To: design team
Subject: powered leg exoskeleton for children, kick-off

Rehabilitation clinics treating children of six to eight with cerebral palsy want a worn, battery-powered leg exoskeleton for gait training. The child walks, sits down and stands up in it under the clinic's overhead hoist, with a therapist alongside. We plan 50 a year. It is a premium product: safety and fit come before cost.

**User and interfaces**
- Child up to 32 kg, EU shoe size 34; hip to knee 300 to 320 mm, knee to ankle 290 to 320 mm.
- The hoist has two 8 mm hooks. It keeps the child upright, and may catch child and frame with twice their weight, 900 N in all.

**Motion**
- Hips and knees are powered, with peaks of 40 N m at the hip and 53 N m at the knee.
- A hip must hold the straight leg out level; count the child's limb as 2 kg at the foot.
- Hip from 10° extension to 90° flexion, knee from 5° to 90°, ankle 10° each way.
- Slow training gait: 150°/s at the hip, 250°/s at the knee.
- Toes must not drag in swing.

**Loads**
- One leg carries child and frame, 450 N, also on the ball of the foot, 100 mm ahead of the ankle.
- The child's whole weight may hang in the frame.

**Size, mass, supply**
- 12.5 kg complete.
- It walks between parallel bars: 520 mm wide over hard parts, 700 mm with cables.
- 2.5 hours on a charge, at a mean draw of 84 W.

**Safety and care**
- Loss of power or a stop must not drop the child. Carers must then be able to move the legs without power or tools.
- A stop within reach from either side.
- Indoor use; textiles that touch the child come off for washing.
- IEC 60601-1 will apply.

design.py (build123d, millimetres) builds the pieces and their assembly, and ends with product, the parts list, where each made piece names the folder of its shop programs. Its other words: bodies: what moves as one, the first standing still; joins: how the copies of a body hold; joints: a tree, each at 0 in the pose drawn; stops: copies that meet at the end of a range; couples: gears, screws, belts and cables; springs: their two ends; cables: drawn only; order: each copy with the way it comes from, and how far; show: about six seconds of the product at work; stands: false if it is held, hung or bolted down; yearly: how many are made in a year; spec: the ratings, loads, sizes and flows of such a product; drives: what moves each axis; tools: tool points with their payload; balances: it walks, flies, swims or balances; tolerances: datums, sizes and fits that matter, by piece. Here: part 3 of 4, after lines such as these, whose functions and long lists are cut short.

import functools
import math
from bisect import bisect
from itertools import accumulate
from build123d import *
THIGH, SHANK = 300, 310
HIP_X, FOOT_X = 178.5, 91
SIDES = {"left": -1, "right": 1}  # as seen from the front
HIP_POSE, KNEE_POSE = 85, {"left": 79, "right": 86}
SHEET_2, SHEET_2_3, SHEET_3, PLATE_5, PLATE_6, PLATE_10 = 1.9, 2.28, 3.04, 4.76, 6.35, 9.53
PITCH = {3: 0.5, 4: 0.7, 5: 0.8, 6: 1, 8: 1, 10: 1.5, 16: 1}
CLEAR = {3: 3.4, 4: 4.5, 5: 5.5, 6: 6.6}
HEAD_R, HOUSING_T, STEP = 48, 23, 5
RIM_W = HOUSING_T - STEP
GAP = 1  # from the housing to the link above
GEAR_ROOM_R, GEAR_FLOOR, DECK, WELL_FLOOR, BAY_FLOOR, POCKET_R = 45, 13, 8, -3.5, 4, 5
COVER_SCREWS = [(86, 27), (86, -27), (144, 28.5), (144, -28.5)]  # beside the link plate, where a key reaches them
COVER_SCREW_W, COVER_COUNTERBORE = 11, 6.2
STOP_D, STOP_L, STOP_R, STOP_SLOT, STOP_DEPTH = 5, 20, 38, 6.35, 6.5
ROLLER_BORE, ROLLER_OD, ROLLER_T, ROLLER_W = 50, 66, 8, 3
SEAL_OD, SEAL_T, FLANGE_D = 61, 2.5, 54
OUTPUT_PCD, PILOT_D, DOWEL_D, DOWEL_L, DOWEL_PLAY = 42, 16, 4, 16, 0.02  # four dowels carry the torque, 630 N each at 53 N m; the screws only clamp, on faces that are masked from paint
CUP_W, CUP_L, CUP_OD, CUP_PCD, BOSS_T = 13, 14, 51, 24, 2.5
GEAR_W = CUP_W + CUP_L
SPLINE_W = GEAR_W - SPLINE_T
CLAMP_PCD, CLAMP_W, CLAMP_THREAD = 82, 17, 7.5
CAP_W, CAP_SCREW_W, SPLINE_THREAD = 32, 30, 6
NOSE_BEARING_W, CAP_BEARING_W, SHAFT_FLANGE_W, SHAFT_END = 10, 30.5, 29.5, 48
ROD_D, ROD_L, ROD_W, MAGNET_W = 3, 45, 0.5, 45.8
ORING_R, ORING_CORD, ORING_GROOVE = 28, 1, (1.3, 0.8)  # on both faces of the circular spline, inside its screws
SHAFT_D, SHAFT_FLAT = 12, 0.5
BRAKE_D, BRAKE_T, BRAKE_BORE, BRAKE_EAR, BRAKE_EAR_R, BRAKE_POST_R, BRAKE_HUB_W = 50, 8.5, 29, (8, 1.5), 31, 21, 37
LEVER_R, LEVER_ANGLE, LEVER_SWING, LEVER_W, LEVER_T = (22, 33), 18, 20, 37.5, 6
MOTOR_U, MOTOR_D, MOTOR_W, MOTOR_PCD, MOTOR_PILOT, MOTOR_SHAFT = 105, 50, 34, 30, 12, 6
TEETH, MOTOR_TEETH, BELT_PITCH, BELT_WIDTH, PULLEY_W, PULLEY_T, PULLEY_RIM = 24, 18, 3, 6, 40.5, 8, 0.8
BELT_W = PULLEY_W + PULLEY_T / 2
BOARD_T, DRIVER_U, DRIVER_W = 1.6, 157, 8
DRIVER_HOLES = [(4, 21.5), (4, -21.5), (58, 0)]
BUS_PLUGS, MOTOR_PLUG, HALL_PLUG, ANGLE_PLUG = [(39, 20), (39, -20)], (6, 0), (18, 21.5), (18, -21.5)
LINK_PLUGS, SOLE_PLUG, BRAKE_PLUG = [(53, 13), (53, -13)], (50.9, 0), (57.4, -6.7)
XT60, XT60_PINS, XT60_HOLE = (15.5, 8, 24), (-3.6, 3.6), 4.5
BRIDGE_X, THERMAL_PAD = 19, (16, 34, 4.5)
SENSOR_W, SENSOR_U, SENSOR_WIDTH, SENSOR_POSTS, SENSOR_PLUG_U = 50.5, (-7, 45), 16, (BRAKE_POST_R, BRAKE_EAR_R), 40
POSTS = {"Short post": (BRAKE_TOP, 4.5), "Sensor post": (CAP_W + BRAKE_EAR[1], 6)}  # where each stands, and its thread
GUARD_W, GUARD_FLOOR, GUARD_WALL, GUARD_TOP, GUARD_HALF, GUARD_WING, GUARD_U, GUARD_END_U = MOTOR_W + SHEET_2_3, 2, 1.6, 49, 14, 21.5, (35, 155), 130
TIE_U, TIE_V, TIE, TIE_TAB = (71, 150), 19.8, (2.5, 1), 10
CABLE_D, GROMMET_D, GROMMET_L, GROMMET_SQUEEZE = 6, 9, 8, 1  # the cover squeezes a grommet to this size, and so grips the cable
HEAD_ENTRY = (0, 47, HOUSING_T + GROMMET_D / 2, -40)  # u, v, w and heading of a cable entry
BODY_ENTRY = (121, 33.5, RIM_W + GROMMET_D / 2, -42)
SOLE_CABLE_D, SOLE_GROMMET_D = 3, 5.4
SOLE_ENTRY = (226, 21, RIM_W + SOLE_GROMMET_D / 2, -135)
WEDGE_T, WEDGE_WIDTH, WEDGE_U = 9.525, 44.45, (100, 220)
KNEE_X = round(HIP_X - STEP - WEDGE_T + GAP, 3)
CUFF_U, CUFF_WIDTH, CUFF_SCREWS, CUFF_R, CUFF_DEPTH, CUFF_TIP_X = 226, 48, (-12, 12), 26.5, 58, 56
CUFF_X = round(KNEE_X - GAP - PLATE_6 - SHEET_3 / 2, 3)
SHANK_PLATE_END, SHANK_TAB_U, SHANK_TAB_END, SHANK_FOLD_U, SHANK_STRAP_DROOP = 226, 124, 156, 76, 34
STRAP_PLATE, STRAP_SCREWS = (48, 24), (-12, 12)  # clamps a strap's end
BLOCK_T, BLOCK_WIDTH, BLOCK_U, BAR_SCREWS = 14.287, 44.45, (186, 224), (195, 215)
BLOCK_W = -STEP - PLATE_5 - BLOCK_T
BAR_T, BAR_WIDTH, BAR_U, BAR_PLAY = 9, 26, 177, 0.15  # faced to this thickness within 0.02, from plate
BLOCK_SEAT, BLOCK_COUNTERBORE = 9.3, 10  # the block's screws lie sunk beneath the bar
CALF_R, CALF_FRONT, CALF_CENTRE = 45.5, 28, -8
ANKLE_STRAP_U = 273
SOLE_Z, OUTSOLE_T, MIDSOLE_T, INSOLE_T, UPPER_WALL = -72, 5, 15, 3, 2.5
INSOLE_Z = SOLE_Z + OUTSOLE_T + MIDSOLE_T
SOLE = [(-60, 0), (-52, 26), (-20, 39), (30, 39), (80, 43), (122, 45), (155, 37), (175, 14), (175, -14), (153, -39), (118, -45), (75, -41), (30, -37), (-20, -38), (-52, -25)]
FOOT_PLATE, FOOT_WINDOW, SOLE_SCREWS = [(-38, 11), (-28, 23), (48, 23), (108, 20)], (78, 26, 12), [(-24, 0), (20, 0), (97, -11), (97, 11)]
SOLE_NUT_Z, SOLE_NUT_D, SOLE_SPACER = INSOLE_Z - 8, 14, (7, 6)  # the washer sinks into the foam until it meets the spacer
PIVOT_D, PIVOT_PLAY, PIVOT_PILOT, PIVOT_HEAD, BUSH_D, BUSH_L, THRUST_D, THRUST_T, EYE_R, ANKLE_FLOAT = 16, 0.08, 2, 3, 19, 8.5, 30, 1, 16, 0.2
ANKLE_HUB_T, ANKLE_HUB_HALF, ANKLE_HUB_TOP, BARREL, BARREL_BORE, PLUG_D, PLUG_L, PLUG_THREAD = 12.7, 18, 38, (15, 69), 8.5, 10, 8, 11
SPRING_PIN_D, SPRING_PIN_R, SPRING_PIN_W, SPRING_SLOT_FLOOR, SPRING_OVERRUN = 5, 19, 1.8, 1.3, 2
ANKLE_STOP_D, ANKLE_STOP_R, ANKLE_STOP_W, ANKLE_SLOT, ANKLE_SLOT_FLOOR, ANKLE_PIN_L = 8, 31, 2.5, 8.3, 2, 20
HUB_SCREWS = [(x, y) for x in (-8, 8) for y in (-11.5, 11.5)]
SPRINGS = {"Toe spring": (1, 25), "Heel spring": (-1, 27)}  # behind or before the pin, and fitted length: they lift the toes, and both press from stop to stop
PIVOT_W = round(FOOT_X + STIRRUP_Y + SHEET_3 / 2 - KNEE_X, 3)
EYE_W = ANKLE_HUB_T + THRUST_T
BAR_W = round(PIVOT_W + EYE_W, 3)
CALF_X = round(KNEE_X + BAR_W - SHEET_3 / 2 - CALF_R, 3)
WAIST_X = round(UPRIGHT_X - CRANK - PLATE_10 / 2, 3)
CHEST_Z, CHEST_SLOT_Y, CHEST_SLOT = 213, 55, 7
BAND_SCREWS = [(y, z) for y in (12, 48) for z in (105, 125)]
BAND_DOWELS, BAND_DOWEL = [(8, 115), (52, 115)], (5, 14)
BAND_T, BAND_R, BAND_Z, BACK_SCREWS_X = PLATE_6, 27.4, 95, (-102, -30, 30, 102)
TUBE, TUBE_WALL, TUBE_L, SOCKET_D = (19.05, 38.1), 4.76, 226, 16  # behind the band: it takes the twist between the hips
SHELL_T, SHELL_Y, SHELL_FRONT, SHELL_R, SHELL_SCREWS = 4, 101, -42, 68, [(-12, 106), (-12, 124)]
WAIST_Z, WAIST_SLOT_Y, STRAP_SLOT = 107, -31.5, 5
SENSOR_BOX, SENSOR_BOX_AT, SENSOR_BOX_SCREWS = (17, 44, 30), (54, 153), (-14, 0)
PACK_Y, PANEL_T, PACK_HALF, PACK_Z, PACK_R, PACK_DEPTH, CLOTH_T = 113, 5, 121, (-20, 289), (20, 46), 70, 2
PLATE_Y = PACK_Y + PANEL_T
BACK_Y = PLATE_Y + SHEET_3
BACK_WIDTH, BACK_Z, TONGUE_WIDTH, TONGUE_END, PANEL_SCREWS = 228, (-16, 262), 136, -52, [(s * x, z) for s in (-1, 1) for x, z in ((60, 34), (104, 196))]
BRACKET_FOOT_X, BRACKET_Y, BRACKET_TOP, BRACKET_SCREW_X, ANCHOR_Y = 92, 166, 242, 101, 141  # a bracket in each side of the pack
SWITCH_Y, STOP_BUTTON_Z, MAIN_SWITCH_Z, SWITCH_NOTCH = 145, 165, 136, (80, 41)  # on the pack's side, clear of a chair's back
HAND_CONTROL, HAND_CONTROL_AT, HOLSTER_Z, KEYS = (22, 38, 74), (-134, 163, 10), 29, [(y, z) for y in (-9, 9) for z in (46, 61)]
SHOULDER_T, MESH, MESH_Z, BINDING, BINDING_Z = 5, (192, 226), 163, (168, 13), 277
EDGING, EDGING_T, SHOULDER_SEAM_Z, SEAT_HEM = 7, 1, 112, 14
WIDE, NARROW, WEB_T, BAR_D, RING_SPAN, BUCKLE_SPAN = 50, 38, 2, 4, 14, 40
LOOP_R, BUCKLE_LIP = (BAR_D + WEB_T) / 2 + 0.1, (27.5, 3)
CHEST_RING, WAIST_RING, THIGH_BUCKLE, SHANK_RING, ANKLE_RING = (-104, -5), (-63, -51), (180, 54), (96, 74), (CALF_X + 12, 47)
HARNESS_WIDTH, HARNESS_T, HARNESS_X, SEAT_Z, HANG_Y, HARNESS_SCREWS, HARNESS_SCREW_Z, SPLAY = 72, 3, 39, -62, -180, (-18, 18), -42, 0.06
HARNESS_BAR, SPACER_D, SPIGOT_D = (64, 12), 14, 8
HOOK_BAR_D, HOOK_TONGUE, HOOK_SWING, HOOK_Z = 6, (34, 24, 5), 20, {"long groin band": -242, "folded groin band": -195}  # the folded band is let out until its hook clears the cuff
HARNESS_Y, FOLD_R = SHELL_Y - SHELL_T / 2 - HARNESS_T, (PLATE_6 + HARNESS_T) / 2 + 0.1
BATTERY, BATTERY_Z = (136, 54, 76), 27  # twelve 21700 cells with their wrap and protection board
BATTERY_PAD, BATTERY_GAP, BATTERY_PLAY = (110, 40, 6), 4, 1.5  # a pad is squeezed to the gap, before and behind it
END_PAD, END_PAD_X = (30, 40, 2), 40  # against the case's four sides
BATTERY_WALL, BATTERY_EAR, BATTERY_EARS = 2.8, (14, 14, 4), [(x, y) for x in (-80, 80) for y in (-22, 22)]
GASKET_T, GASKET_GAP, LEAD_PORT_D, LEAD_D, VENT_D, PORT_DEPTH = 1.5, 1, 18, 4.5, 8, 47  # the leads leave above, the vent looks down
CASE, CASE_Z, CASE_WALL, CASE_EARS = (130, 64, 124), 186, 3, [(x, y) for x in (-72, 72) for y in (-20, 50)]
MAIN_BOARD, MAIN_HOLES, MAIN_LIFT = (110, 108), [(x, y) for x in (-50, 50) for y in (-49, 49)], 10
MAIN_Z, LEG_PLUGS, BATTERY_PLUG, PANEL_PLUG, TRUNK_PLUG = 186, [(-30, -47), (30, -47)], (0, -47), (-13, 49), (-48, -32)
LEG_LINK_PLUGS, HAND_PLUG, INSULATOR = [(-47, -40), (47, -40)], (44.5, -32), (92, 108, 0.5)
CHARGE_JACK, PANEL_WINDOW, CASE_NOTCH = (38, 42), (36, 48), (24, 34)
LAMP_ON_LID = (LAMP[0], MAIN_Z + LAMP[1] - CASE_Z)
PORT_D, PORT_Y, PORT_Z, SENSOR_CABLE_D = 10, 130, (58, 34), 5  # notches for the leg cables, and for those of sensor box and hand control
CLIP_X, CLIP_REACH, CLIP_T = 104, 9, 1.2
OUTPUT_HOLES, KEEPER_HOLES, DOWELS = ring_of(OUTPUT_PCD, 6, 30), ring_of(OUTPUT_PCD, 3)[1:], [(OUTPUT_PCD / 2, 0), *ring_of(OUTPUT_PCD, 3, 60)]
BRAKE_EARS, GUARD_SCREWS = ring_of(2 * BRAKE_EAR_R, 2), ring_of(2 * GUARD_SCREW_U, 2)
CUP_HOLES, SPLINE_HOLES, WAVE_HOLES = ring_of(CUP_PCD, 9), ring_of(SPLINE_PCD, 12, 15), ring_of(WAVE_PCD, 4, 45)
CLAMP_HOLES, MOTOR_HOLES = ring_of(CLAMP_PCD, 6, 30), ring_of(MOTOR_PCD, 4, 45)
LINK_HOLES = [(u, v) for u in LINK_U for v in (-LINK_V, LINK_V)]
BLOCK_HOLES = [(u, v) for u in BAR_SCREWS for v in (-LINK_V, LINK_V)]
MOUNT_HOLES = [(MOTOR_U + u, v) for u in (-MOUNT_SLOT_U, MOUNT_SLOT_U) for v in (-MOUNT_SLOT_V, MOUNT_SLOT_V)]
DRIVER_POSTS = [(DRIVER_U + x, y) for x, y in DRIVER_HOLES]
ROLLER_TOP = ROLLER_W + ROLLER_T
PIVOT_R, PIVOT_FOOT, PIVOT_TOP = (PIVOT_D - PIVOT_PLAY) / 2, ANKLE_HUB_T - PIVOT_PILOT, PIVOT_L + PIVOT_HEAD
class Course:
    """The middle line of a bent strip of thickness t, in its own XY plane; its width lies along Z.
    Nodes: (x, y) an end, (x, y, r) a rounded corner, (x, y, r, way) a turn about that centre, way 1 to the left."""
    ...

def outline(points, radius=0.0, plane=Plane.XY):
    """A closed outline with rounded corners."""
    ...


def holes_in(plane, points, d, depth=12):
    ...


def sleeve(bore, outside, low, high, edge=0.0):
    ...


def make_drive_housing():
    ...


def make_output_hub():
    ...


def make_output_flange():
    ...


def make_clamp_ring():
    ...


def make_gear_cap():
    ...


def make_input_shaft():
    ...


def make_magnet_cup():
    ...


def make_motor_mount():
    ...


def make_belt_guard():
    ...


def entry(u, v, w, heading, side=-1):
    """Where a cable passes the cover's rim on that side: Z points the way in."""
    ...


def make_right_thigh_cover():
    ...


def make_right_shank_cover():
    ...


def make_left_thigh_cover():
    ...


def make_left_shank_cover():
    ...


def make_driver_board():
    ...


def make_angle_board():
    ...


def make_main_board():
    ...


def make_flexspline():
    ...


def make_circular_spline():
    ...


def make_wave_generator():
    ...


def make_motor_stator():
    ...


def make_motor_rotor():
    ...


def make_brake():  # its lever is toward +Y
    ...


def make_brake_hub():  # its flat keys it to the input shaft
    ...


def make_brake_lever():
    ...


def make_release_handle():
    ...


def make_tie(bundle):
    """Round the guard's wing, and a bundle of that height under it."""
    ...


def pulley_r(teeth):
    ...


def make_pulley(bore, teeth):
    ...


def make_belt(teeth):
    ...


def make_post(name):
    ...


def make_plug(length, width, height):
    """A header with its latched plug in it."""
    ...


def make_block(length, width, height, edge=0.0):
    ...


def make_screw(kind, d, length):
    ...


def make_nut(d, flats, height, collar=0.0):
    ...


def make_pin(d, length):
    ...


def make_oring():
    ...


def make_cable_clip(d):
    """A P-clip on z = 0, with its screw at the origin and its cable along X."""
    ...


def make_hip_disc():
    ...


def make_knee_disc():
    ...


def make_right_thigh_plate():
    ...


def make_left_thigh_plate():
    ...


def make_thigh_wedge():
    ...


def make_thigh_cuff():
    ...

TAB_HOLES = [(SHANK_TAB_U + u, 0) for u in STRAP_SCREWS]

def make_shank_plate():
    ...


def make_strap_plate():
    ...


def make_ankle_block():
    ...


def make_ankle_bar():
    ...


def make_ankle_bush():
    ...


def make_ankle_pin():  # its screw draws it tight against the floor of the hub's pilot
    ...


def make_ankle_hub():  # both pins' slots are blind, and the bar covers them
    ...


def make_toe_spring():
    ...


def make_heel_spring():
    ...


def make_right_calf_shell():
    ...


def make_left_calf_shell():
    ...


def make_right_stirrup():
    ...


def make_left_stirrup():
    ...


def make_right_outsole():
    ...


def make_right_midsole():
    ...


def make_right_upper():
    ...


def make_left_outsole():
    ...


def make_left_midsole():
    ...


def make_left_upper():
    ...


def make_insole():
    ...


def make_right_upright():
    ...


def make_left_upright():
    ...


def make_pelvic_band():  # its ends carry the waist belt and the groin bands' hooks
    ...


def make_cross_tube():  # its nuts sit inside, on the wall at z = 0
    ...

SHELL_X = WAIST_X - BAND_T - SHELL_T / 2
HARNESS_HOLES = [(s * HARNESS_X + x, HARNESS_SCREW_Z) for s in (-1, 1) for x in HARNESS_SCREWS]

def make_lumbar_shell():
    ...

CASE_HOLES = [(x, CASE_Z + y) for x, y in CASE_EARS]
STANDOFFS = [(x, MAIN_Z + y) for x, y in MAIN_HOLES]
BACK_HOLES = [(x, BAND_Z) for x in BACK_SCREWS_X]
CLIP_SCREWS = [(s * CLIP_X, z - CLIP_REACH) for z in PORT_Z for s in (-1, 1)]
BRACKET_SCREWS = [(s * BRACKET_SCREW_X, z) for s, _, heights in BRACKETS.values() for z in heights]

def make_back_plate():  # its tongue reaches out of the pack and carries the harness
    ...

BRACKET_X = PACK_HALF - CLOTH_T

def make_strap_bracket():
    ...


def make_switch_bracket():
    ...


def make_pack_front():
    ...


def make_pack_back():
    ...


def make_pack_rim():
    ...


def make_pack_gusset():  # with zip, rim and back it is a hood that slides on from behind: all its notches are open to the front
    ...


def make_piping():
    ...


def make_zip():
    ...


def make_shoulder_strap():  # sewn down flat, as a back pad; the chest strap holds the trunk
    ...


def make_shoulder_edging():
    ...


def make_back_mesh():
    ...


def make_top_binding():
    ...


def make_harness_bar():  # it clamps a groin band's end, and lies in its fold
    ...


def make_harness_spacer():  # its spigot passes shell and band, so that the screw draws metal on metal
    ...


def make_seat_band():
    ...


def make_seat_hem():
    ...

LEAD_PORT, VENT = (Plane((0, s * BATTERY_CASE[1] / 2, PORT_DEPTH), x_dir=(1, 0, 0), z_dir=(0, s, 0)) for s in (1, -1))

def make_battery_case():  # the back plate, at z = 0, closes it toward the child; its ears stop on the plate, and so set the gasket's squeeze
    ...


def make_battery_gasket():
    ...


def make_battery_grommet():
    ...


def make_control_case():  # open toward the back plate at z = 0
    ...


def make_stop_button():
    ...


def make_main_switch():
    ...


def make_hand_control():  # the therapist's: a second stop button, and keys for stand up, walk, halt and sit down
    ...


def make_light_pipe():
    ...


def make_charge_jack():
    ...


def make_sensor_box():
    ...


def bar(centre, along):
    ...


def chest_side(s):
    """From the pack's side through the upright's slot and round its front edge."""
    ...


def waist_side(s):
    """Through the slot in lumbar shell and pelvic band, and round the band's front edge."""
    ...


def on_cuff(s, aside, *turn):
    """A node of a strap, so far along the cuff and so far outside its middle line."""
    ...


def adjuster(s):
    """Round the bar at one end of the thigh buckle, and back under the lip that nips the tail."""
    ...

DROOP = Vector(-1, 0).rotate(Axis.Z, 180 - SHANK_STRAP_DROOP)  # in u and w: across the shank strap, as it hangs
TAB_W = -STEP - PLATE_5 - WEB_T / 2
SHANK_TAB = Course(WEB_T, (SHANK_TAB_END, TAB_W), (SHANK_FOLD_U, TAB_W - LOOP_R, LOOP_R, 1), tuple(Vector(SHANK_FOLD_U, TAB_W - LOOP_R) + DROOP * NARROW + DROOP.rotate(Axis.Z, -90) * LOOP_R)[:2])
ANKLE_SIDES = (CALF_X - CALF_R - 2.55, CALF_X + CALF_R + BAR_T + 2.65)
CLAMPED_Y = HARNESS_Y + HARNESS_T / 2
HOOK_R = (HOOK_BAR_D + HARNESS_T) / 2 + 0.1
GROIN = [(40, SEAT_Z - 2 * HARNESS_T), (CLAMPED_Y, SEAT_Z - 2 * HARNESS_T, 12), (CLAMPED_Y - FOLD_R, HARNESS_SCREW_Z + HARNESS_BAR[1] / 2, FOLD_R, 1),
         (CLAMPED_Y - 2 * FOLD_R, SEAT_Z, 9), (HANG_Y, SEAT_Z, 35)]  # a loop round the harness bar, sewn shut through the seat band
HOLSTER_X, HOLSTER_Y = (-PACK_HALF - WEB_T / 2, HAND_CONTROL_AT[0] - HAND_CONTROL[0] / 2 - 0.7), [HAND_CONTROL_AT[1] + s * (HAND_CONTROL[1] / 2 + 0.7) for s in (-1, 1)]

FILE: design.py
STRAPS = {
    "chest strap": (WIDE, Course(WEB_T, *chest_side(1), (110, -3, 120), (0, -11, 300), (*bar(CHEST_RING, RING_SPAN / 2), 1), (0, -17, 300), (110, -7.5, 100), (135, 1))),
    "chest anchor": (WIDE, Course(WEB_T, *chest_side(-1), (*bar(CHEST_RING, -RING_SPAN / 2), 1), (-145, 11))),
    "waist strap": (WIDE, Course(WEB_T, (80, -52.5), *waist_side(1)[::-1], (0, -53, 400), (*bar(WAIST_RING, RING_SPAN / 2), 1), (0, -59, 400), (132, -55, 60), (178, -62))),
    "waist anchor": (WIDE, Course(WEB_T, (-86, -49), *waist_side(-1)[:3], (-WAIST_X - 1.1, -50, 5), (*bar(WAIST_RING, -RING_SPAN / 2), 1), (-83, -47))),
    # Both thigh straps are let right out, to a girth of 590; each pulls through the buckle, down to 290
    "thigh strap": (NARROW, Course(WEB_T, (58.3, -23), (57.7, -40, 10), (63.6, -50, 6), (59.25, -59.5, 4.35, -1), (56, -14, 15), (98, 12, 60), (124, 51.5, 16), *adjuster(-1), (122, 54.2))),
    "thigh loop": (NARROW, Course(WEB_T, (186, 33.3), on_cuff(20.2, 2.6, 8), on_cuff(12.3, -0.5, LOOP_R, 1), on_cuff(5.7, -0.5, LOOP_R, -1), on_cuff(0.5, 0.8, 4.4, -1), on_cuff(18, 5.5, 6),
                                  (216, 35.6, 18), (232.5, 17, 12), (237, 4, 4.5, 1), (241, 28, 18), (224, 50.5, 22), *adjuster(1), (226, 53.3, 22), (240, 34.5))),
    "shank strap": (NARROW, Course(WEB_T, (68, 87), (SHANK_RING[0], SHANK_RING[1] + RING_SPAN / 2, LOOP_R, -1), (24, 80, 45), (-13, 30, 50), (-9, -10, 15), (-4.5, -26, 4.5, 1), (0, 41, 10),
                                   (66, 39, 30), (SHANK_RING[0], SHANK_RING[1] - RING_SPAN / 2, LOOP_R, -1), (82, 48))),
    "shank tab": (NARROW, SHANK_TAB),
    "ankle strap": (NARROW, Course(WEB_T, (CALF_X - 30, 47), (*bar(ANKLE_RING, -RING_SPAN / 2), -1), (ANKLE_SIDES[0], 39, 12), *((x, CALF_CENTRE - CALF_R - 2.6, r) for x, r in zip(ANKLE_SIDES, (48, 25))),
                                   (ANKLE_SIDES[1], 49, 12), (*bar(ANKLE_RING, RING_SPAN / 2), 1), (CALF_X + 32, 45))),
    "pack wing": (66, Course(4, (100, PACK_Y - 2), (134, PACK_Y - 2, 30), (164, 64))),
    **{name: (HARNESS_WIDTH, Course(HARNESS_T, *GROIN, (HANG_Y + HOOK_R, z, HOOK_R, 1), (HANG_Y + HARNESS_T + 1, z + 9, 6), (HANG_Y + HARNESS_T + 1, z + 60))) for name, z in HOOK_Z.items()},
    "control holster": (NARROW, Course(WEB_T, (HOLSTER_X[0], HAND_CONTROL_AT[1] + 0.5), *((HOLSTER_X[i], HOLSTER_Y[j], 5) for i, j in ((0, 1), (1, 1), (1, 0), (0, 0))),
                                       (HOLSTER_X[0], HAND_CONTROL_AT[1] - 0.5))),  # elastic
}


def strap(name, *holes):
    """holes: (plane, points, thread) of its screws."""
    width, course = STRAPS[name]
    with BuildPart() as band:
        extrude(course.section(), width / 2, both=True)
        for plane, points, d in holes:
            holes_in(plane, points, CLEAR[d], 2 * course.t)
    return band.part


def make_chest_strap():
    return strap("chest strap", (Plane.YZ.offset(PACK_HALF + 1), [(ANCHOR_Y, z) for z in STRAP_SCREWS], 4))


def make_chest_anchor():
    return strap("chest anchor", (Plane.YZ.offset(-PACK_HALF - 1), [(ANCHOR_Y, z) for z in STRAP_SCREWS], 4))


def make_waist_strap():
    with BuildPart() as band:
        add(strap("waist strap"))
        course = STRAPS["waist strap"][1]
        for tip in ([(1, 4), (1, -26), (-42, -26)], [(1, 10), (1, 26), (-30, 26)]):
            extrude(outline(tip, plane=course.face(-1, -0.001)), WEB_T * 0.6, both=True, mode=Mode.SUBTRACT)
    return band.part


def make_waist_anchor():
    return strap("waist anchor")


def make_thigh_strap():
    return strap("thigh strap")


def make_thigh_loop():
    return strap("thigh loop")


def make_shank_strap():
    return strap("shank strap")


def make_shank_tab():
    return strap("shank tab", (Plane.XZ.offset(-TAB_W), TAB_HOLES, 4))


def make_ankle_strap():
    return strap("ankle strap", (Plane.YZ.offset(ANKLE_SIDES[0]), [(0, 0)], 3))  # it closes round shell and leg; the screw only keeps it on


def make_pack_wing():
    return strap("pack wing")


def make_control_holster():
    return strap("control holster")


def splay(course, q):
    """How far outward a groin band lies, so far along it: from the bar to the hook."""
    return SPLAY * min(max(q - course.starts[2], 0), course.starts[4] + course.lengths[4] - course.starts[2])


def groin_band(name, s):
    """It runs forward and a little outward."""
    width, course = STRAPS[name]
    rows = [(q, s * splay(course, q) - width / 2, s * splay(course, q) + width / 2) for q in (course.length * k / 30 for k in range(31))]
    with BuildPart() as band:
        extrude(course.section(), width, both=True)
        add(course.between(rows, step=1.5, reach=0.62), mode=Mode.INTERSECT)
        holes_in(Plane.YZ.offset(CLAMPED_Y), [(HARNESS_SCREW_Z, z) for z in HARNESS_SCREWS], SPIGOT_D + 0.5, 2 * HARNESS_T)
    return band.part


def make_long_groin_band():
    return groin_band("long groin band", -1)


def make_folded_groin_band():
    return groin_band("folded groin band", 1)


def make_ring(width=WIDE, span=RING_SPAN, d=BAR_D):
    with BuildPart() as ring:
        with Locations((-span / 2, 0, 0), (span / 2, 0, 0)):
            Cylinder(d / 2, width + 3)
        with BuildSketch(Plane.XY.offset(width / 2 + 2.2), Plane.XY.offset(-width / 2 - 2.2)):
            SlotCenterToCenter(span, d + 2)
        extrude(amount=1.5, both=True)
    return ring.part


def make_buckle(width):
    with BuildPart() as buckle:
        Box(BUCKLE_SPAN - 13, 10, width + 7)
        fillet(buckle.edges().filter_by(Axis.X), 2.5)
        with Locations((4, 5, 0), (4, -5, 0)):  # seam between plug and socket
            Box(2, 3, width + 10, mode=Mode.SUBTRACT)
        with Locations(*(Location((-4, 0, way * (width / 2 + 8)), (90, 0, 0)) for way in (-1, 1))):  # finger scallops
            Cylinder(7, 12, mode=Mode.SUBTRACT)
        add(make_ring(width, BUCKLE_SPAN))
        for s in (-1, 1):
            with Locations(Location((s * (BUCKLE_SPAN / 2 + BUCKLE_LIP[0]) / 2, BUCKLE_LIP[1] / 2), s * math.degrees(math.atan2(BUCKLE_LIP[1], BUCKLE_LIP[0] - BUCKLE_SPAN / 2)))):
                add(make_ring(width, math.hypot(BUCKLE_LIP[0] - BUCKLE_SPAN / 2, BUCKLE_LIP[1])))
    return buckle.part


def make_harness_hook():
    """The band pulls through its slide, and its sprung hook goes into the eye of the pelvic band."""
    length, width, t = HOOK_TONGUE
    with BuildPart() as hook:
        add(make_ring(HARNESS_WIDTH - 1, d=HOOK_BAR_D).moved(Pos(RING_SPAN / 2, 0, 0)))
        with BuildSketch(Plane.XZ):
            with Locations((RING_SPAN + length / 2, 0)):
                RectangleRounded(length, width, width / 2 - 2)
                SlotOverall(length - 2 * t, width - 2 * t, mode=Mode.SUBTRACT)
        extrude(amount=1.5, both=True)
    return hook.part


# ---- Where things stand

def link_frame(origin, s, forward):
    """A link's frame, swung so far forward from hanging straight down."""
    a = math.radians(forward)
    return Location(Plane(origin, x_dir=(0, -math.sin(a), -math.cos(a)), z_dir=(s, 0, 0)))


def across(link, s, x):
    """The frame across a leg, on its link's axis: X away from the body's middle, Y forward."""
    return link * Location(Plane((0, 0, -x), x_dir=(0, 0, 1), z_dir=(s, 0, 0)))


def down(x, y, z):
    """A screw's place with its head toward -Z."""
    return Location((x, y, z), (180, 0, 0))


def facing(point, way):
    return Location(Plane(point, z_dir=way))


LEAN = math.radians(HIP_POSE - KNEE_POSE["left"])
HIP_Z = round(THIGH * math.cos(math.radians(HIP_POSE)) + (SHANK - SOLE_Z) * math.cos(LEAN) - SOLE[0][0] * math.sin(LEAN), 2)
TRUNK = Pos(0, 0, HIP_Z)
HANDS = list(SIDES.values())
THIGHS = [link_frame((s * HIP_X, 0, HIP_Z), s, HIP_POSE) for s in HANDS]
KNEES = [thigh * Pos(THIGH, 0, KNEE_X - HIP_X) for thigh in THIGHS]
SHANKS = [link_frame(knee.position, s, HIP_POSE - KNEE_POSE[side]) for knee, (side, s) in zip(KNEES, SIDES.items())]
FEET = [shank * Location(Plane((SHANK, 0, FOOT_X - KNEE_X), x_dir=(0, -s, 0), z_dir=(-1, 0, 0))) for shank, s in zip(SHANKS, HANDS)]
DRIVES = THIGHS + SHANKS
OUTPUTS = [link_frame((s * HIP_X, 0, HIP_Z), s, 0) for s in HANDS] + KNEES
CUFFS = [across(thigh * Pos(CUFF_U, 0, 0), s, HIP_X) for thigh, s in zip(THIGHS, HANDS)]
SHANK_TABS = [shank * Location(Plane.XZ) for shank in SHANKS]
SHANK_STRAPS = [across(tab * Location(Plane(SHANK_TAB.at(SHANK_TAB.length - NARROW / 2, -WEB_T), x_dir=DROOP, z_dir=DROOP.rotate(Axis.Z, 90))), s, 0) for tab, s in zip(SHANK_TABS, HANDS)]
ANKLE_STRAPS = [across(shank * Pos(ANKLE_STRAP_U, 0, 0), s, KNEE_X) for shank, s in zip(SHANKS, HANDS)]
STRAP_SEATS = [ankle * facing((ANKLE_SIDES[0] - WEB_T / 2, 0, 0), (-1, 0, 0)) for ankle in ANKLE_STRAPS]
STRAP_PLATES = [*(shank * down(SHANK_TAB_U, 0, TAB_W - WEB_T / 2) for shank in SHANKS),
                *(TRUNK * Location(Plane((s * (PACK_HALF + WEB_T), ANCHOR_Y, CHEST_Z), x_dir=(0, 0, 1), z_dir=(s, 0, 0))) for s in HANDS)]
HOOKS = [TRUNK * Location(Plane((s * (HARNESS_X + splay(STRAPS[name][1], STRAPS[name][1].length)), HANG_Y + HOOK_R, z), x_dir=(0, 0, -1), z_dir=(1, 0, 0))) * Rot(0, 0, HOOK_SWING)
         for s, (name, z) in zip(HANDS, HOOK_Z.items())]
CALVES = [shank * Location(Plane((0, 0, -KNEE_X), x_dir=(0, 0, s), z_dir=(1, 0, 0))) for shank, s in zip(SHANKS, HANDS)]
ANKLES = [shank * Pos(SHANK, 0, PIVOT_W) for shank in SHANKS]

SPRING_SEATS = {name: [ankle * facing((-SPRING_PIN_R, s * side * SPRING_PIN_D / 2, ANKLE_HUB_T / 2), (0, s * side, 0)) for ankle, s in zip(ANKLES, HANDS)] for name, (side, _) in SPRINGS.items()}
BRAKES = [drive * Rot(0, 0, 90 - 90 * s) for drive, s in zip(DRIVES, HANDS * 2)]  # each is turned so that its lever is to the rear
LEVERS = [brake * Rot(0, 0, 90 - LEVER_SWING / 2) for brake in BRAKES]
HANDLES = [lever * facing((LEVER_R[1], 0, LEVER_W), (1, 0, 0)) for lever in LEVERS]
BUS_SIDES = [-s for s in HANDS] + HANDS  # the side of a drive on which its bus cables lie; the thin leads lie on the other
TIES = {"Bus tie": (CABLE_D, [(k, k // 2, 1) for k in range(4)]), "Twin tie": (2 * CABLE_D, [(k, 1, 1) for k in range(2)]),
        "Lead tie": (2.5, [(k, end, -1) for k in range(4) for end in range(2)])}  # the bundle's height; drive, end of the guard and side of each copy
TIE_PLACES = {name: [DRIVES[k] * Pos(TIE_U[end], side * BUS_SIDES[k] * TIE_V) for k, end, side in copies] for name, (_, copies) in TIES.items()}
DRIVERS = [drive * Pos(DRIVER_U, 0, DRIVER_W) for drive in DRIVES]
SENSORS = [drive * down(0, 0, SENSOR_W + BOARD_T) for drive in DRIVES]
SOLE_ENTRIES = [shank * Location(entry(*SOLE_ENTRY, s)) for shank, s in zip(SHANKS, HANDS)]
ENTRIES = [thigh * Location(entry(*where, -s)) for thigh, s in zip(THIGHS, HANDS) for where in (HEAD_ENTRY, BODY_ENTRY)] + [shank * Location(entry(*BODY_ENTRY, s)) for shank, s in zip(SHANKS, HANDS)]


def front(y):
    """The frame of a flat piece of the back, with its rear face at y."""
    return TRUNK * Location(Plane.XZ.offset(-y))


def rear(z, y=BACK_Y):
    """The frame of what stands on the back plate, as seen from behind."""
    return TRUNK * Location(Plane((0, y, z), x_dir=(-1, 0, 0), z_dir=(0, 1, 0)))


BATTERY_BAY = rear(BATTERY_Z)
END_PADS = [BATTERY_BAY * Location(Plane((x, y, BATTERY_GAP + BATTERY[1] / 2), x_dir=(0, 0, 1), z_dir=out)) for s in HANDS
            for x, y, out in ((s * BATTERY[0] / 2, 0, (s, 0, 0)), *((x, s * BATTERY[2] / 2, (0, s, 0)) for x in (-END_PAD_X, END_PAD_X)))]
MAIN = rear(MAIN_Z, PLATE_Y + MAIN_LIFT)
LID = rear(CASE_Z, BACK_Y + CASE[1])
BOX = TRUNK * Location(Plane.YZ.offset(WAIST_X + PLATE_10)) * Pos(*SENSOR_BOX_AT)
PANEL = TRUNK * Location(Plane.YZ.offset(BRACKET_X)) * Pos(SWITCH_Y, 0)
FLIP = Rot(0, 180, 0)

if __name__ == "__main__":
    screw, once = functools.cache(make_screw), functools.cache(lambda make, *sizes: make(*sizes))
    washer_4, washer_5, wide_3, wide_4 = sleeve(4.3, 9, 0, 0.8), sleeve(5.3, 10, 0, 1), sleeve(3.2, 12, 0, 1), sleeve(4.3, 12, 0, 1)
    grommet = lambda cable_d, d: once(sleeve, cable_d, d, -GROMMET_L / 2, GROMMET_L / 2, 0.4)
    bus_plug, ph_plug, zh_plug = make_plug(*XT60), lambda ways: once(make_plug, 2 * ways + 1.9, 4.5, 8), lambda ways: once(make_plug, 1.5 * ways + 3, 3.5, 6)
    set_screw = lambda d: facing((d / 2 - SHAFT_FLAT + 4, 0, BELT_W), (1, 0, 0)) * screw("set", 3, 4)
    assembly = Compound(children=[
        TRUNK * make_pelvic_band(),  # Pelvic band-1
        TRUNK * make_left_upright(),  # Left upright-1
        TRUNK * make_right_upright(),  # Right upright-1
        *[TRUNK * facing((s * (WAIST_X - BAND_T + 0.2), y, z), (s, 0, 0)) * once(make_pin, *BAND_DOWEL) for s in HANDS for y, z in BAND_DOWELS],  # Band dowel
        *[TRUNK * facing((s * (WAIST_X + PLATE_10), y, z), (s, 0, 0)) * washer_5 for s in HANDS for y, z in BAND_SCREWS],  # Band washer
        *[TRUNK * facing((s * (WAIST_X + PLATE_10 + 1), y, z), (s, 0, 0)) * screw("cap", 5, 16) for s in HANDS for y, z in BAND_SCREWS],  # Band screw
        TRUNK * make_lumbar_shell(),  # Lumbar shell-1
        *[TRUNK * facing((s * (SHELL_X - SHELL_T / 2), y, z), (-s, 0, 0)) * screw("button", 4, 10) for s in HANDS for y, z in SHELL_SCREWS],  # Shell screw
        front(BACK_Y) * make_back_plate(),  # Back plate-1
        rear(BAND_Z, BACK_Y + BAND_T) * make_cross_tube(),  # Cross tube-1
        *[front(PLATE_Y) * Pos(x, z) * screw("button", 5, 25) for x, z in BACK_HOLES],  # Back screw
        *[rear(z, BACK_Y + BAND_T + TUBE_WALL) * Pos(x, 0) * once(make_nut, 5, 8, 4.7, 1.5) for x, z in BACK_HOLES],  # Back nut
        front(PLATE_Y) * make_pack_front(),  # Pack front-1
        *[front(PACK_Y + 1) * Pos(x, z) * wide_3 for x, z in PANEL_SCREWS],  # Pack washer
        *[front(PACK_Y) * Pos(x, z) * screw("button", 3, 8) for x, z in PANEL_SCREWS],  # Pack screw
        front(PLATE_Y) * make_pack_gusset(),  # Pack gusset-1
        front(PLATE_Y) * make_pack_rim(),  # Pack rim-1
        front(PLATE_Y + PACK_DEPTH + CLOTH_T) * make_pack_back(),  # Pack back-1
        *[front(y) * once(make_piping) for y in (PACK_Y + 2, PLATE_Y + PACK_DEPTH + CLOTH_T / 2)],  # Piping
        front(PLATE_Y) * make_zip(),  # Zip-1
        front(PACK_Y) * make_back_mesh(),  # Back mesh-1
        *[place * once(make_shoulder_strap) for place in (front(PACK_Y - CLOTH_T - SHOULDER_T) * FLIP, front(PACK_Y - CLOTH_T))],  # Shoulder strap
        *[place * once(make_shoulder_edging) for place in (front(PACK_Y - CLOTH_T - SHOULDER_T - EDGING_T) * FLIP, front(PACK_Y - CLOTH_T - SHOULDER_T))],  # Shoulder edging
        front(PACK_Y - CLOTH_T - SHOULDER_T - EDGING_T) * make_top_binding(),  # Top binding-1
        *[TRUNK * Pos(0, 0, 12) * turn * once(make_pack_wing) for turn in (FLIP, Location())],  # Pack wing
        rear(BATTERY_Z, BACK_Y + BATTERY_GAP) * make_block(BATTERY[0], BATTERY[2], BATTERY[1], 4),  # Battery-1
        rear(BATTERY_Z, BACK_Y + BATTERY_GAP + BATTERY[1]) * once(make_block, *BATTERY_PAD),  # Battery pad-1
        front(BACK_Y + BATTERY_GAP) * Pos(0, BATTERY_Z) * once(make_block, *BATTERY_PAD),  # Battery pad-2
        *[place * once(make_block, *END_PAD) for place in END_PADS],  # End pad
        BATTERY_BAY * make_battery_gasket(),  # Battery gasket-1
        BATTERY_BAY * make_battery_case(),  # Battery case-1
        BATTERY_BAY * Location(LEAD_PORT) * make_battery_grommet(),  # Battery grommet-1
        BATTERY_BAY * Location(VENT) * Pos(0, 0, 0.15) * Cylinder(VENT_D / 2 + 3, 0.3),  # Battery vent-1
        *[BATTERY_BAY * Pos(x, y, BATTERY_EAR[2]) * washer_4 for x, y in BATTERY_EARS],  # Battery washer
        *[BATTERY_BAY * Pos(x, y, BATTERY_EAR[2] + 0.8) * screw("button", 4, 8) for x, y in BATTERY_EARS],  # Battery screw
        *[rear(z) * Pos(-x, 0) * once(make_cable_clip, CABLE_D) for x, z in CLIP_SCREWS[:2]],  # Leg cable clip
        *[rear(z) * Pos(-x, 0) * once(make_cable_clip, SENSOR_CABLE_D) for x, z in CLIP_SCREWS[2:]],  # Sensor cable clip
        *[rear(z, BACK_Y + 2 * CLIP_T) * Pos(-x, 0) * screw("button", 3, 6) for x, z in CLIP_SCREWS],  # Clip screw
        *[rear(z, PLATE_Y) * Pos(x, 0) * once(sleeve, 3, 4.2, 0, MAIN_LIFT) for x, z in STANDOFFS],  # Standoff
        rear(MAIN_Z) * make_block(*INSULATOR),  # Insulating film-1
        MAIN * make_main_board(),  # Main board-1
        *[MAIN * Pos(x, y, BOARD_T) * screw("button", 3, 6) for x, y in MAIN_HOLES],  # Main board screw
        *[MAIN * Pos(x, y, BOARD_T) * bus_plug for x, y in LEG_PLUGS],  # Leg plug
        *[MAIN * Pos(x, y, BOARD_T) * ph_plug(4) for x, y in LEG_LINK_PLUGS],  # Leg link plug
        MAIN * Pos(*BATTERY_PLUG, BOARD_T) * bus_plug,  # Battery plug-1
        MAIN * Pos(*HAND_PLUG, BOARD_T) * ph_plug(8),  # Hand control plug-1
        MAIN * Pos(*PANEL_PLUG, BOARD_T) * ph_plug(9),  # Panel plug-1
        MAIN * Pos(*TRUNK_PLUG, BOARD_T) * zh_plug(4),  # Trunk sensor plug-1
        rear(CASE_Z) * make_control_case(),  # Control case-1
        *[rear(z, BACK_Y + 3) * Pos(x, 0) * screw("button", 3, 6) for x, z in CASE_HOLES],  # Case screw
        TRUNK * make_switch_bracket(),  # Switch bracket-1
        TRUNK * make_strap_bracket(),  # Strap bracket-1
        *[rear(z, BACK_Y + SHEET_3) * Pos(-x, 0) * screw("button", 4, 6) for x, z in BRACKET_SCREWS],  # Bracket screw
        PANEL * Pos(0, STOP_BUTTON_Z) * make_stop_button(),  # Stop button-1
        PANEL * down(0, STOP_BUTTON_Z, -SHEET_3) * make_nut(16, 24, 8),  # Stop button nut-1
        PANEL * Pos(0, MAIN_SWITCH_Z) * make_main_switch(),  # Main switch-1
        TRUNK * Pos(0, 0, HOLSTER_Z) * make_control_holster(),  # Control holster-1
        TRUNK * Pos(*HAND_CONTROL_AT) * make_hand_control(),  # Hand control-1
        LID * Pos(*LAMP_ON_LID) * make_light_pipe(),  # Light pipe-1
        LID * Pos(*CHARGE_JACK) * make_charge_jack(),  # Charge jack-1
        LID * down(*CHARGE_JACK, -CASE_WALL) * make_nut(8, 13, 4),  # Charge jack nut-1
        BOX * make_sensor_box(),  # Sensor box-1
        *[BOX * down(y, 0, -PLATE_10) * screw("countersunk", 3, 14) for y in SENSOR_BOX_SCREWS],  # Sensor box screw
        TRUNK * Pos(0, 0, CHEST_Z) * make_chest_strap(),  # Chest strap-1
        TRUNK * Pos(0, 0, CHEST_Z) * make_chest_anchor(),  # Chest anchor-1
        TRUNK * Pos(0, 0, WAIST_Z) * make_waist_strap(),  # Waist strap-1
        TRUNK * Pos(0, 0, WAIST_Z) * make_waist_anchor(),  # Waist anchor-1
        *[TRUNK * Pos(*at, z) * once(make_ring) for at, z in ((CHEST_RING, CHEST_Z), (WAIST_RING, WAIST_Z))],  # Strap ring
        TRUNK * Location(Plane.YZ.offset(-HARNESS_X)) * make_long_groin_band(),  # Long groin band-1
        TRUNK * Location(Plane.YZ.offset(HARNESS_X)) * make_folded_groin_band(),  # Folded groin band-1
        *[TRUNK * Pos(0, 0, SEAT_Z - HARNESS_T) * turn * Pos(0, 0, -HARNESS_T / 2) * once(make_seat_band) for turn in (FLIP, Location())],  # Seat band
        *[TRUNK * Pos(0, 0, SEAT_Z - (HARNESS_T - EDGING_T) / 2) * turn * Pos(0, 0, -EDGING_T / 2) * once(make_seat_hem) for turn in (FLIP, Location())],  # Seat hem
        *[place * once(make_harness_hook) for place in HOOKS],  # Harness hook
        *[front(HARNESS_Y) * Pos(s * HARNESS_X, HARNESS_SCREW_Z) * once(make_harness_bar) for s in HANDS],  # Harness bar
        *[front(PLATE_Y) * Pos(x, z) * once(make_harness_spacer) for x, z in HARNESS_HOLES],  # Harness spacer
        *[rear(z) * Pos(x, 0) * screw("button", 5, 30) for x, z in HARNESS_HOLES],  # Harness screw
        *[drive * once(make_drive_housing) for drive in DRIVES],  # Drive housing
        *[drive * once(sleeve, FLANGE_D, SEAL_OD, ROLLER_W - SEAL_T - 0.3, ROLLER_W - 0.3, 0.3) for drive in DRIVES],  # Lip seal
        *[drive * once(sleeve, 58.1, ROLLER_OD, ROLLER_W, ROLLER_TOP, 0.3) for drive in DRIVES],  # Roller outer ring
        *[output * once(sleeve, ROLLER_BORE, 58, ROLLER_W, ROLLER_TOP, 0.3) for output in OUTPUTS],  # Roller inner ring
        *[output * once(make_output_hub) for output in OUTPUTS],  # Output hub
        *[output * Pos(x, y, -6) * once(make_pin, DOWEL_D, DOWEL_L) for output in OUTPUTS for x, y in DOWELS],  # Dowel
        *[output * once(make_output_flange) for output in OUTPUTS],  # Output flange
        *[output * down(x, y, -GAP) * screw("countersunk", 3, 10) for output in OUTPUTS for x, y in KEEPER_HOLES],  # Keeper screw
        *[drive * once(make_clamp_ring) for drive in DRIVES],  # Clamp ring
        *[drive * Pos(x, y, CLAMP_W) * screw("cap", 3, 10) for drive in DRIVES for x, y in CLAMP_HOLES],  # Clamp screw
        *[drive * Pos(STOP_R, 0, GEAR_FLOOR - STOP_L) * once(make_pin, STOP_D, STOP_L) for drive in DRIVES],  # Stop pin
        *[output * once(make_flexspline) for output in OUTPUTS[:2]],  # Hip flexspline
        *[output * once(make_flexspline) for output in OUTPUTS[2:]],  # Knee flexspline
        *[output * Pos(x, y, CUP_W + BOSS_T) * screw("cap", 4, 10) for output in OUTPUTS for x, y in CUP_HOLES],  # Flexspline screw
        *[drive * once(make_circular_spline) for drive in DRIVES[:2]],  # Hip circular spline
        *[drive * once(make_circular_spline) for drive in DRIVES[2:]],  # Knee circular spline
        *[drive * once(make_wave_generator) for drive in DRIVES[:2]],  # Hip wave generator
        *[drive * once(make_wave_generator) for drive in DRIVES[2:]],  # Knee wave generator
        *[drive * once(make_input_shaft) for drive in DRIVES],  # Input shaft
        *[drive * Pos(x, y, SHAFT_FLANGE_W) * screw("countersunk", 3, 8) for drive in DRIVES for x, y in WAVE_HOLES],  # Wave screw
        *[output * Pos(0, 0, NOSE_BEARING_W) * once(sleeve, 8.6, 13, 0, 5, 0.2) for output in OUTPUTS],  # Nose bearing outer ring
        *[drive * Pos(0, 0, NOSE_BEARING_W) * once(sleeve, 6, 8.2, 0, 5, 0.2) for drive in DRIVES],  # Nose bearing inner ring
        *[drive * Pos(0, 0, CAP_BEARING_W) * once(sleeve, 15.3, 21, 0, 5, 0.3) for drive in DRIVES],  # Cap bearing outer ring
        *[drive * Pos(0, 0, CAP_BEARING_W) * once(sleeve, SHAFT_D, 14.9, 0, 5, 0.3) for drive in DRIVES],  # Cap bearing inner ring
        *[drive * once(make_gear_cap) for drive in DRIVES],  # Gear cap
        *[drive * Pos(0, 0, SPLINE_W - ORING_GROOVE[1] / 2) * once(make_oring) for drive in DRIVES],  # Seat O-ring
        *[drive * Pos(0, 0, GEAR_W + ORING_GROOVE[1] / 2) * once(make_oring) for drive in DRIVES],  # Cap O-ring
        *[drive * Pos(x, y, CAP_SCREW_W) * screw("cap", 3, 14) for drive in DRIVES for x, y in SPLINE_HOLES],  # Spline screw
        *[brake * once(make_brake) for brake in BRAKES[:2]],  # Hip brake
        *[brake * once(make_brake) for brake in BRAKES[2:]],  # Knee brake
        *[drive * once(make_brake_hub) for drive in DRIVES[:2]],  # Hip brake hub
        *[drive * once(make_brake_hub) for drive in DRIVES[2:]],  # Knee brake hub
        *[lever * once(make_brake_lever) for lever in LEVERS[:2]],  # Hip brake lever
        *[lever * once(make_brake_lever) for lever in LEVERS[2:]],  # Knee brake lever
        *[place * once(make_release_handle) for place in HANDLES],  # Release handle
        *[drive * Pos(*BRAKE_EARS[1], CAP_W + BRAKE_EAR[1]) * screw("button", 3, 6) for drive in DRIVES],  # Brake screw
        *[drive * once(make_pulley, SHAFT_D, TEETH) for drive in DRIVES],  # Gear pulley
        *[drive * set_screw(SHAFT_D) for drive in DRIVES],  # Gear set screw
        *[output * Pos(0, 0, ROD_W) * once(make_pin, ROD_D, ROD_L) for output in OUTPUTS],  # Magnet rod
        *[output * once(make_magnet_cup) for output in OUTPUTS],  # Magnet cup
        *[output * Pos(0, 0, MAGNET_W) * once(make_pin, 6, 2.5) for output in OUTPUTS],  # Magnet
        *[drive * Pos(MOTOR_U, 0, DECK) * once(make_motor_mount) for drive in DRIVES],  # Motor mount
        *[drive * Pos(u, v, DECK + SHEET_2_3) * washer_4 for drive in DRIVES for u, v in MOUNT_HOLES],  # Mount washer
        *[drive * Pos(u, v, DECK + SHEET_2_3 + 0.8) * screw("cap", 4, 12) for drive in DRIVES for u, v in MOUNT_HOLES],  # Mount screw
        *[drive * Pos(MOTOR_U, 0) * once(make_motor_stator) for drive in DRIVES],  # Motor stator
        *[drive * Pos(MOTOR_U, 0) * once(make_motor_rotor) for drive in DRIVES],  # Motor rotor
        *[drive * Pos(MOTOR_U + x, y, MOTOR_W + SHEET_2_3) * screw("button", 3, 6) for drive in DRIVES for x, y in MOTOR_HOLES],  # Motor screw
        *[drive * Pos(MOTOR_U, 0) * once(make_pulley, MOTOR_SHAFT, MOTOR_TEETH) for drive in DRIVES[:2]],  # Hip motor pulley
        *[drive * Pos(MOTOR_U, 0) * once(make_pulley, MOTOR_SHAFT, MOTOR_TEETH) for drive in DRIVES[2:]],  # Knee motor pulley
        *[drive * Pos(MOTOR_U, 0) * set_screw(MOTOR_SHAFT) for drive in DRIVES],  # Motor set screw
        *[drive * once(make_belt, MOTOR_TEETH) for drive in DRIVES[:2]],  # Hip belt
        *[drive * once(make_belt, MOTOR_TEETH) for drive in DRIVES[2:]],  # Knee belt
        *[drive * once(make_belt_guard) for drive in DRIVES],  # Belt guard
        *[drive * Pos(MOTOR_U + x, y, GUARD_W + GUARD_FLOOR) * screw("button", 3, 5) for drive in DRIVES for x, y in GUARD_SCREWS],  # Guard screw
        *[place * once(make_tie, TIES["Bus tie"][0]) for place in TIE_PLACES["Bus tie"]],  # Bus tie
        *[place * once(make_tie, TIES["Twin tie"][0]) for place in TIE_PLACES["Twin tie"]],  # Twin tie
        *[place * once(make_tie, TIES["Lead tie"][0]) for place in TIE_PLACES["Lead tie"]],  # Lead tie
        *[drive * Pos(BRAKE_POST_R, 0, POSTS["Short post"][0]) * once(make_post, "Short post") for drive in DRIVES],  # Short post
        *[drive * Pos(BRAKE_EAR_R, 0, POSTS["Sensor post"][0]) * once(make_post, "Sensor post") for drive in DRIVES],  # Sensor post
        *[sensor * once(make_angle_board) for sensor in SENSORS],  # Angle board
        *[sensor * Pos(SENSOR_PLUG_U, 0, BOARD_T) * Rot(0, 0, 90) * once(make_plug, 8, 4.2, 3) for sensor in SENSORS],  # Angle board plug
        *[drive * Pos(u, 0, SENSOR_W + BOARD_T) * screw("button", 3, 6) for drive in DRIVES for u in SENSOR_POSTS],  # Angle board screw
        *[drive * Pos(DRIVER_U + BRIDGE_X, 0, BAY_FLOOR) * once(make_block, *THERMAL_PAD) for drive in DRIVES],  # Thermal pad
        *[drive * Pos(u, v, BAY_FLOOR) * once(sleeve, 3.2, 6, 0, DRIVER_W - BAY_FLOOR) for drive in DRIVES for u, v in DRIVER_POSTS],  # Driver spacer
        *[driver * once(make_driver_board) for driver in DRIVERS],  # Driver board
        *[driver * Pos(x, y, BOARD_T) * screw("button", 3, 12) for driver in DRIVERS for x, y in DRIVER_HOLES],  # Driver screw
        *[driver * Pos(x, y, BOARD_T) * bus_plug for driver in DRIVERS for x, y in BUS_PLUGS],  # Bus plug
        *[driver * Pos(*MOTOR_PLUG, BOARD_T) * Rot(0, 0, 90) * once(make_plug, 12.7, 7.4, 17.6) for driver in DRIVERS],  # Motor plug
        *[driver * Pos(*HALL_PLUG, BOARD_T) * ph_plug(6) for driver in DRIVERS],  # Signal plug
        *[driver * Pos(*ANGLE_PLUG, BOARD_T) * zh_plug(6) for driver in DRIVERS],  # Angle plug
        *[driver * Pos(x, y, BOARD_T) * ph_plug(4) for driver in DRIVERS for x, y in LINK_PLUGS],  # Link plug
        *[driver * Pos(*BRAKE_PLUG, BOARD_T) * ph_plug(2) for driver in DRIVERS],  # Brake plug
        *[driver * Pos(*SOLE_PLUG, BOARD_T) * Rot(0, 0, 90) * zh_plug(4) for driver in DRIVERS],  # Sole plug
        *[place * grommet(CABLE_D, GROMMET_D + GROMMET_SQUEEZE) for place in ENTRIES],  # Grommet
        *[place * grommet(SOLE_CABLE_D, SOLE_GROMMET_D + 0.6 * GROMMET_SQUEEZE) for place in SOLE_ENTRIES],  # Sole grommet
        DRIVES[0] * make_left_thigh_cover(),  # Left thigh cover-1
        DRIVES[1] * make_right_thigh_cover(),  # Right thigh cover-1
        DRIVES[2] * make_left_shank_cover(),  # Left shank cover-1
        DRIVES[3] * make_right_shank_cover(),  # Right shank cover-1
        *[drive * down(u, v, RIM_W) * once(sleeve, 3, 4, -6, 0) for drive in DRIVES for u, v in COVER_SCREWS],  # Cover insert
        *[drive * down(u, v, COVER_SCREW_W) * screw("cap", 3, 12) for drive in DRIVES for u, v in COVER_SCREWS],  # Cover screw
        *[output * Pos(0, 0, -GAP - PLATE_10 - SHEET_2) * once(make_hip_disc) for output in OUTPUTS[:2]],  # Hip disc
        *[output * down(x, y, -GAP - PLATE_10 - SHEET_2) * screw("button", 4, 22) for output in OUTPUTS[:2] for x, y in OUTPUT_HOLES],  # Hip screw
        *[knee * Pos(0, 0, -GAP - PLATE_6 - SHEET_2) * once(make_knee_disc) for knee in KNEES],  # Knee disc
        *[knee * down(x, y, -GAP - PLATE_6 - SHEET_2) * screw("button", 4, 20) for knee in KNEES for x, y in OUTPUT_HOLES],  # Knee screw
        THIGHS[0] * make_left_thigh_plate(),  # Left thigh plate-1
        THIGHS[1] * make_right_thigh_plate(),  # Right thigh plate-1
        *[thigh * Pos(0, 0, -STEP) * once(make_thigh_wedge) for thigh in THIGHS],  # Thigh wedge
        *[thigh * down(u, v, -STEP - PLATE_6) * screw("button", 5, 16) for thigh in THIGHS for u, v in LINK_HOLES[:2]],  # Thigh screw
        *[thigh * down(u, v, -STEP - WEDGE_T - PLATE_6) * screw("button", 5, 25) for thigh in THIGHS for u, v in LINK_HOLES[2:]],  # Wedge screw
        *[cuff * once(make_thigh_cuff) for cuff in CUFFS],  # Thigh cuff
        *[cuff * facing((CUFF_X - SHEET_3 / 2, 0, z), (-1, 0, 0)) * screw("button", 5, 8) for cuff in CUFFS for z in CUFF_SCREWS],  # Cuff screw
        *[cuff * once(make_thigh_strap) for cuff in CUFFS],  # Thigh strap
        *[cuff * once(make_thigh_loop) for cuff in CUFFS],  # Thigh loop
        *[cuff * Pos(*THIGH_BUCKLE) * once(make_buckle, NARROW) for cuff in CUFFS],  # Thigh buckle
        *[shank * Pos(0, 0, -STEP) * once(make_shank_plate) for shank in SHANKS],  # Shank plate
        *[shank * down(u, v, -STEP - PLATE_5) * screw("button", 5, 12) for shank in SHANKS for u, v in LINK_HOLES[:4]],  # Shank screw
        *[shank * Pos(0, 0, BLOCK_W) * once(make_ankle_block) for shank in SHANKS],  # Ankle block
        *[shank * down(u, v, BLOCK_W + BLOCK_SEAT) * screw("button", 5, 16) for shank in SHANKS for u, v in BLOCK_HOLES],  # Block screw
        *[shank * Pos(0, 0, BAR_W) * once(make_ankle_bar) for shank in SHANKS],  # Ankle bar
        CALVES[0] * make_left_calf_shell(),  # Left calf shell-1
        CALVES[1] * make_right_calf_shell(),  # Right calf shell-1
        *[shank * down(u, 0, BAR_W - SHEET_3) * screw("button", 5, 20) for shank in SHANKS for u in BAR_SCREWS],  # Bar screw
        *[place * once(make_shank_strap) for place in SHANK_STRAPS],  # Shank strap
        *[place * Pos(*SHANK_RING) * Rot(0, 0, 90) * once(make_ring, NARROW) for place in SHANK_STRAPS],  # Shank ring
        *[place * once(make_shank_tab) for place in SHANK_TABS],  # Shank tab
        *[place * once(make_ankle_strap) for place in ANKLE_STRAPS],  # Ankle strap
        *[place * Pos(*ANKLE_RING) * once(make_ring, NARROW) for place in ANKLE_STRAPS],  # Ankle ring
        *[place * wide_3 for place in STRAP_SEATS],  # Strap washer
        *[place * Pos(0, 0, 1) * screw("button", 3, 6) for place in STRAP_SEATS],  # Strap screw
        *[place * once(make_strap_plate) for place in STRAP_PLATES],  # Strap plate
        *[place * Pos(x, 0, SHEET_2) * screw("button", 4, 8) for place in STRAP_PLATES[:2] for x in STRAP_SCREWS],  # Tab screw
        *[place * Pos(x, 0, SHEET_2) * screw("button", 4, 10) for place in STRAP_PLATES[2:] for x in STRAP_SCREWS],  # Chest screw
        *[ankle * down(0, 0, EYE_W + BAR_T + THRUST_T) * once(make_ankle_bush) for ankle in ANKLES],  # Ankle bush
        *[ankle * Pos(-ANKLE_STOP_R, 0, ANKLE_STOP_W) * once(make_pin, ANKLE_STOP_D, ANKLE_PIN_L) for ankle in ANKLES],  # Ankle stop pin

        *[ankle * Pos(-SPRING_PIN_R, 0, SPRING_PIN_W) * once(make_pin, SPRING_PIN_D, ANKLE_PIN_L) for ankle in ANKLES],  # Ankle spring pin
        *[ankle * once(make_ankle_hub) for ankle in ANKLES],  # Ankle hub
        *[ankle * down(x, y, -SHEET_3) * screw("countersunk", 4, 12) for ankle in ANKLES for x, y in HUB_SCREWS],  # Hub screw
        *[ankle * once(sleeve, PIVOT_D + 0.2, THRUST_D, ANKLE_HUB_T, EYE_W) for ankle in ANKLES],  # Ankle washer
        *[ankle * once(make_ankle_pin) for ankle in ANKLES],  # Ankle pin
        *[ankle * Pos(0, 0, PIVOT_TOP) * screw("countersunk", 6, 25) for ankle in ANKLES],  # Ankle screw
        *[seat * once(make_toe_spring) for seat in SPRING_SEATS["Toe spring"]],  # Toe spring
        *[seat * once(make_heel_spring) for seat in SPRING_SEATS["Heel spring"]],  # Heel spring
        *[SPRING_SEATS[name][k] * Pos(0, 0, length + PLUG_L) * screw("set", PLUG_D, PLUG_L) for k in (0, 1) for name, (_, length) in SPRINGS.items()],  # Spring screw
        FEET[0] * make_left_stirrup(),  # Left stirrup-1
        FEET[1] * make_right_stirrup(),  # Right stirrup-1
        FEET[0] * make_left_outsole(),  # Left outsole-1
        FEET[0] * make_left_midsole(),  # Left midsole-1
        FEET[0] * make_left_upper(),  # Left upper-1
        FEET[1] * make_right_outsole(),  # Right outsole-1
        FEET[1] * make_right_midsole(),  # Right midsole-1
        FEET[1] * make_right_upper(),  # Right upper-1
        *[foot * Pos(x, y, INSOLE_Z + SHEET_3) * screw("countersunk", 4, 16) for foot in FEET for x, y in SOLE_SCREWS],  # Sole screw
        *[foot * down(x, y, INSOLE_Z) * once(sleeve, 4.3, SOLE_SPACER[0], 0, SOLE_SPACER[1]) for foot in FEET for x, y in SOLE_SCREWS],  # Sole spacer
        *[foot * down(x, y, INSOLE_Z - SOLE_SPACER[1]) * wide_4 for foot in FEET for x, y in SOLE_SCREWS],  # Sole washer
        *[foot * down(x, y, INSOLE_Z - SOLE_SPACER[1] - 1) * once(make_nut, 4, 7, 3.2, 1.8) for foot in FEET for x, y in SOLE_SCREWS],  # Sole nut
        *[foot * once(make_insole) for foot in FEET],  # Insole
    ])


# ---- The product

BLUE, GREY, CLOTH, BLACK, ZINC = "#1683d6 paint", "#86888d paint", "#211e1e fabric", "#202124 plastic", "zinc steel"
ALU, HARD_ALU, SHEET_ALU, STAINLESS = "aluminium 6061-T6", "aluminium 7075-T6", "aluminium 5052-H32", "stainless steel 420"
ROLLER = "crossed roller bearing 50 x 66 x 8, sealed"
MOTOR = "flat brushless motor 50 mm, 24 V 120 W, 0.19 N m at 6200 rpm, with Hall sensors and thermistor"
RATED, SPEED = {"Hip": 28, "Knee": 19.5}, {"Hip": 174, "Knee": 279}  # 0.19 N m and 6200 rpm through 213:1 at 70% and 133:1 at 77%
PEAK = {"Hip": 40, "Knee": 53}  # the drivers' limits: 8.2 A at the hip, 16 A at the knee. Rising from a chair with a child of 32 kg asks 48 N m of a knee, and its brake holds 80
WEIGHT = 450  # N: child and frame
DRIVE_NAMES = [f"{side} {joint}" for joint in ("hip", "knee") for side in SIDES]
UPPER_LINKS, LOWER_LINKS = ["trunk", "trunk", "left thigh", "right thigh"], ["left thigh", "right thigh", "left shank", "right shank"]
COVERS = ["Left thigh cover-1", "Right thigh cover-1", "Left shank cover-1", "Right shank cover-1"]


def made(material, finish, *names, **more):
    return {name: {"folder": name.lower().replace(" ", "_"), "material": material, "finish": finish, **more} for name in names}


def bought(what, *names, **more):
    return {name: {"bought": what, **more} for name in names}


def handed(*names):
    return [f"{side} {name}" for name in names for side in ("Left", "Right")]


def tapped(d, points, top, bottom, male=False):
    return [{"male": male, "d": d, "pitch": PITCH[d], "from": [x, y, top], "to": [x, y, bottom]} for x, y in points]


def radial_thread(bore, teeth):
    return [{"male": False, "d": 3, "pitch": PITCH[3], "from": [pulley_r(teeth), 0, BELT_W], "to": [bore / 2, 0, BELT_W]}]
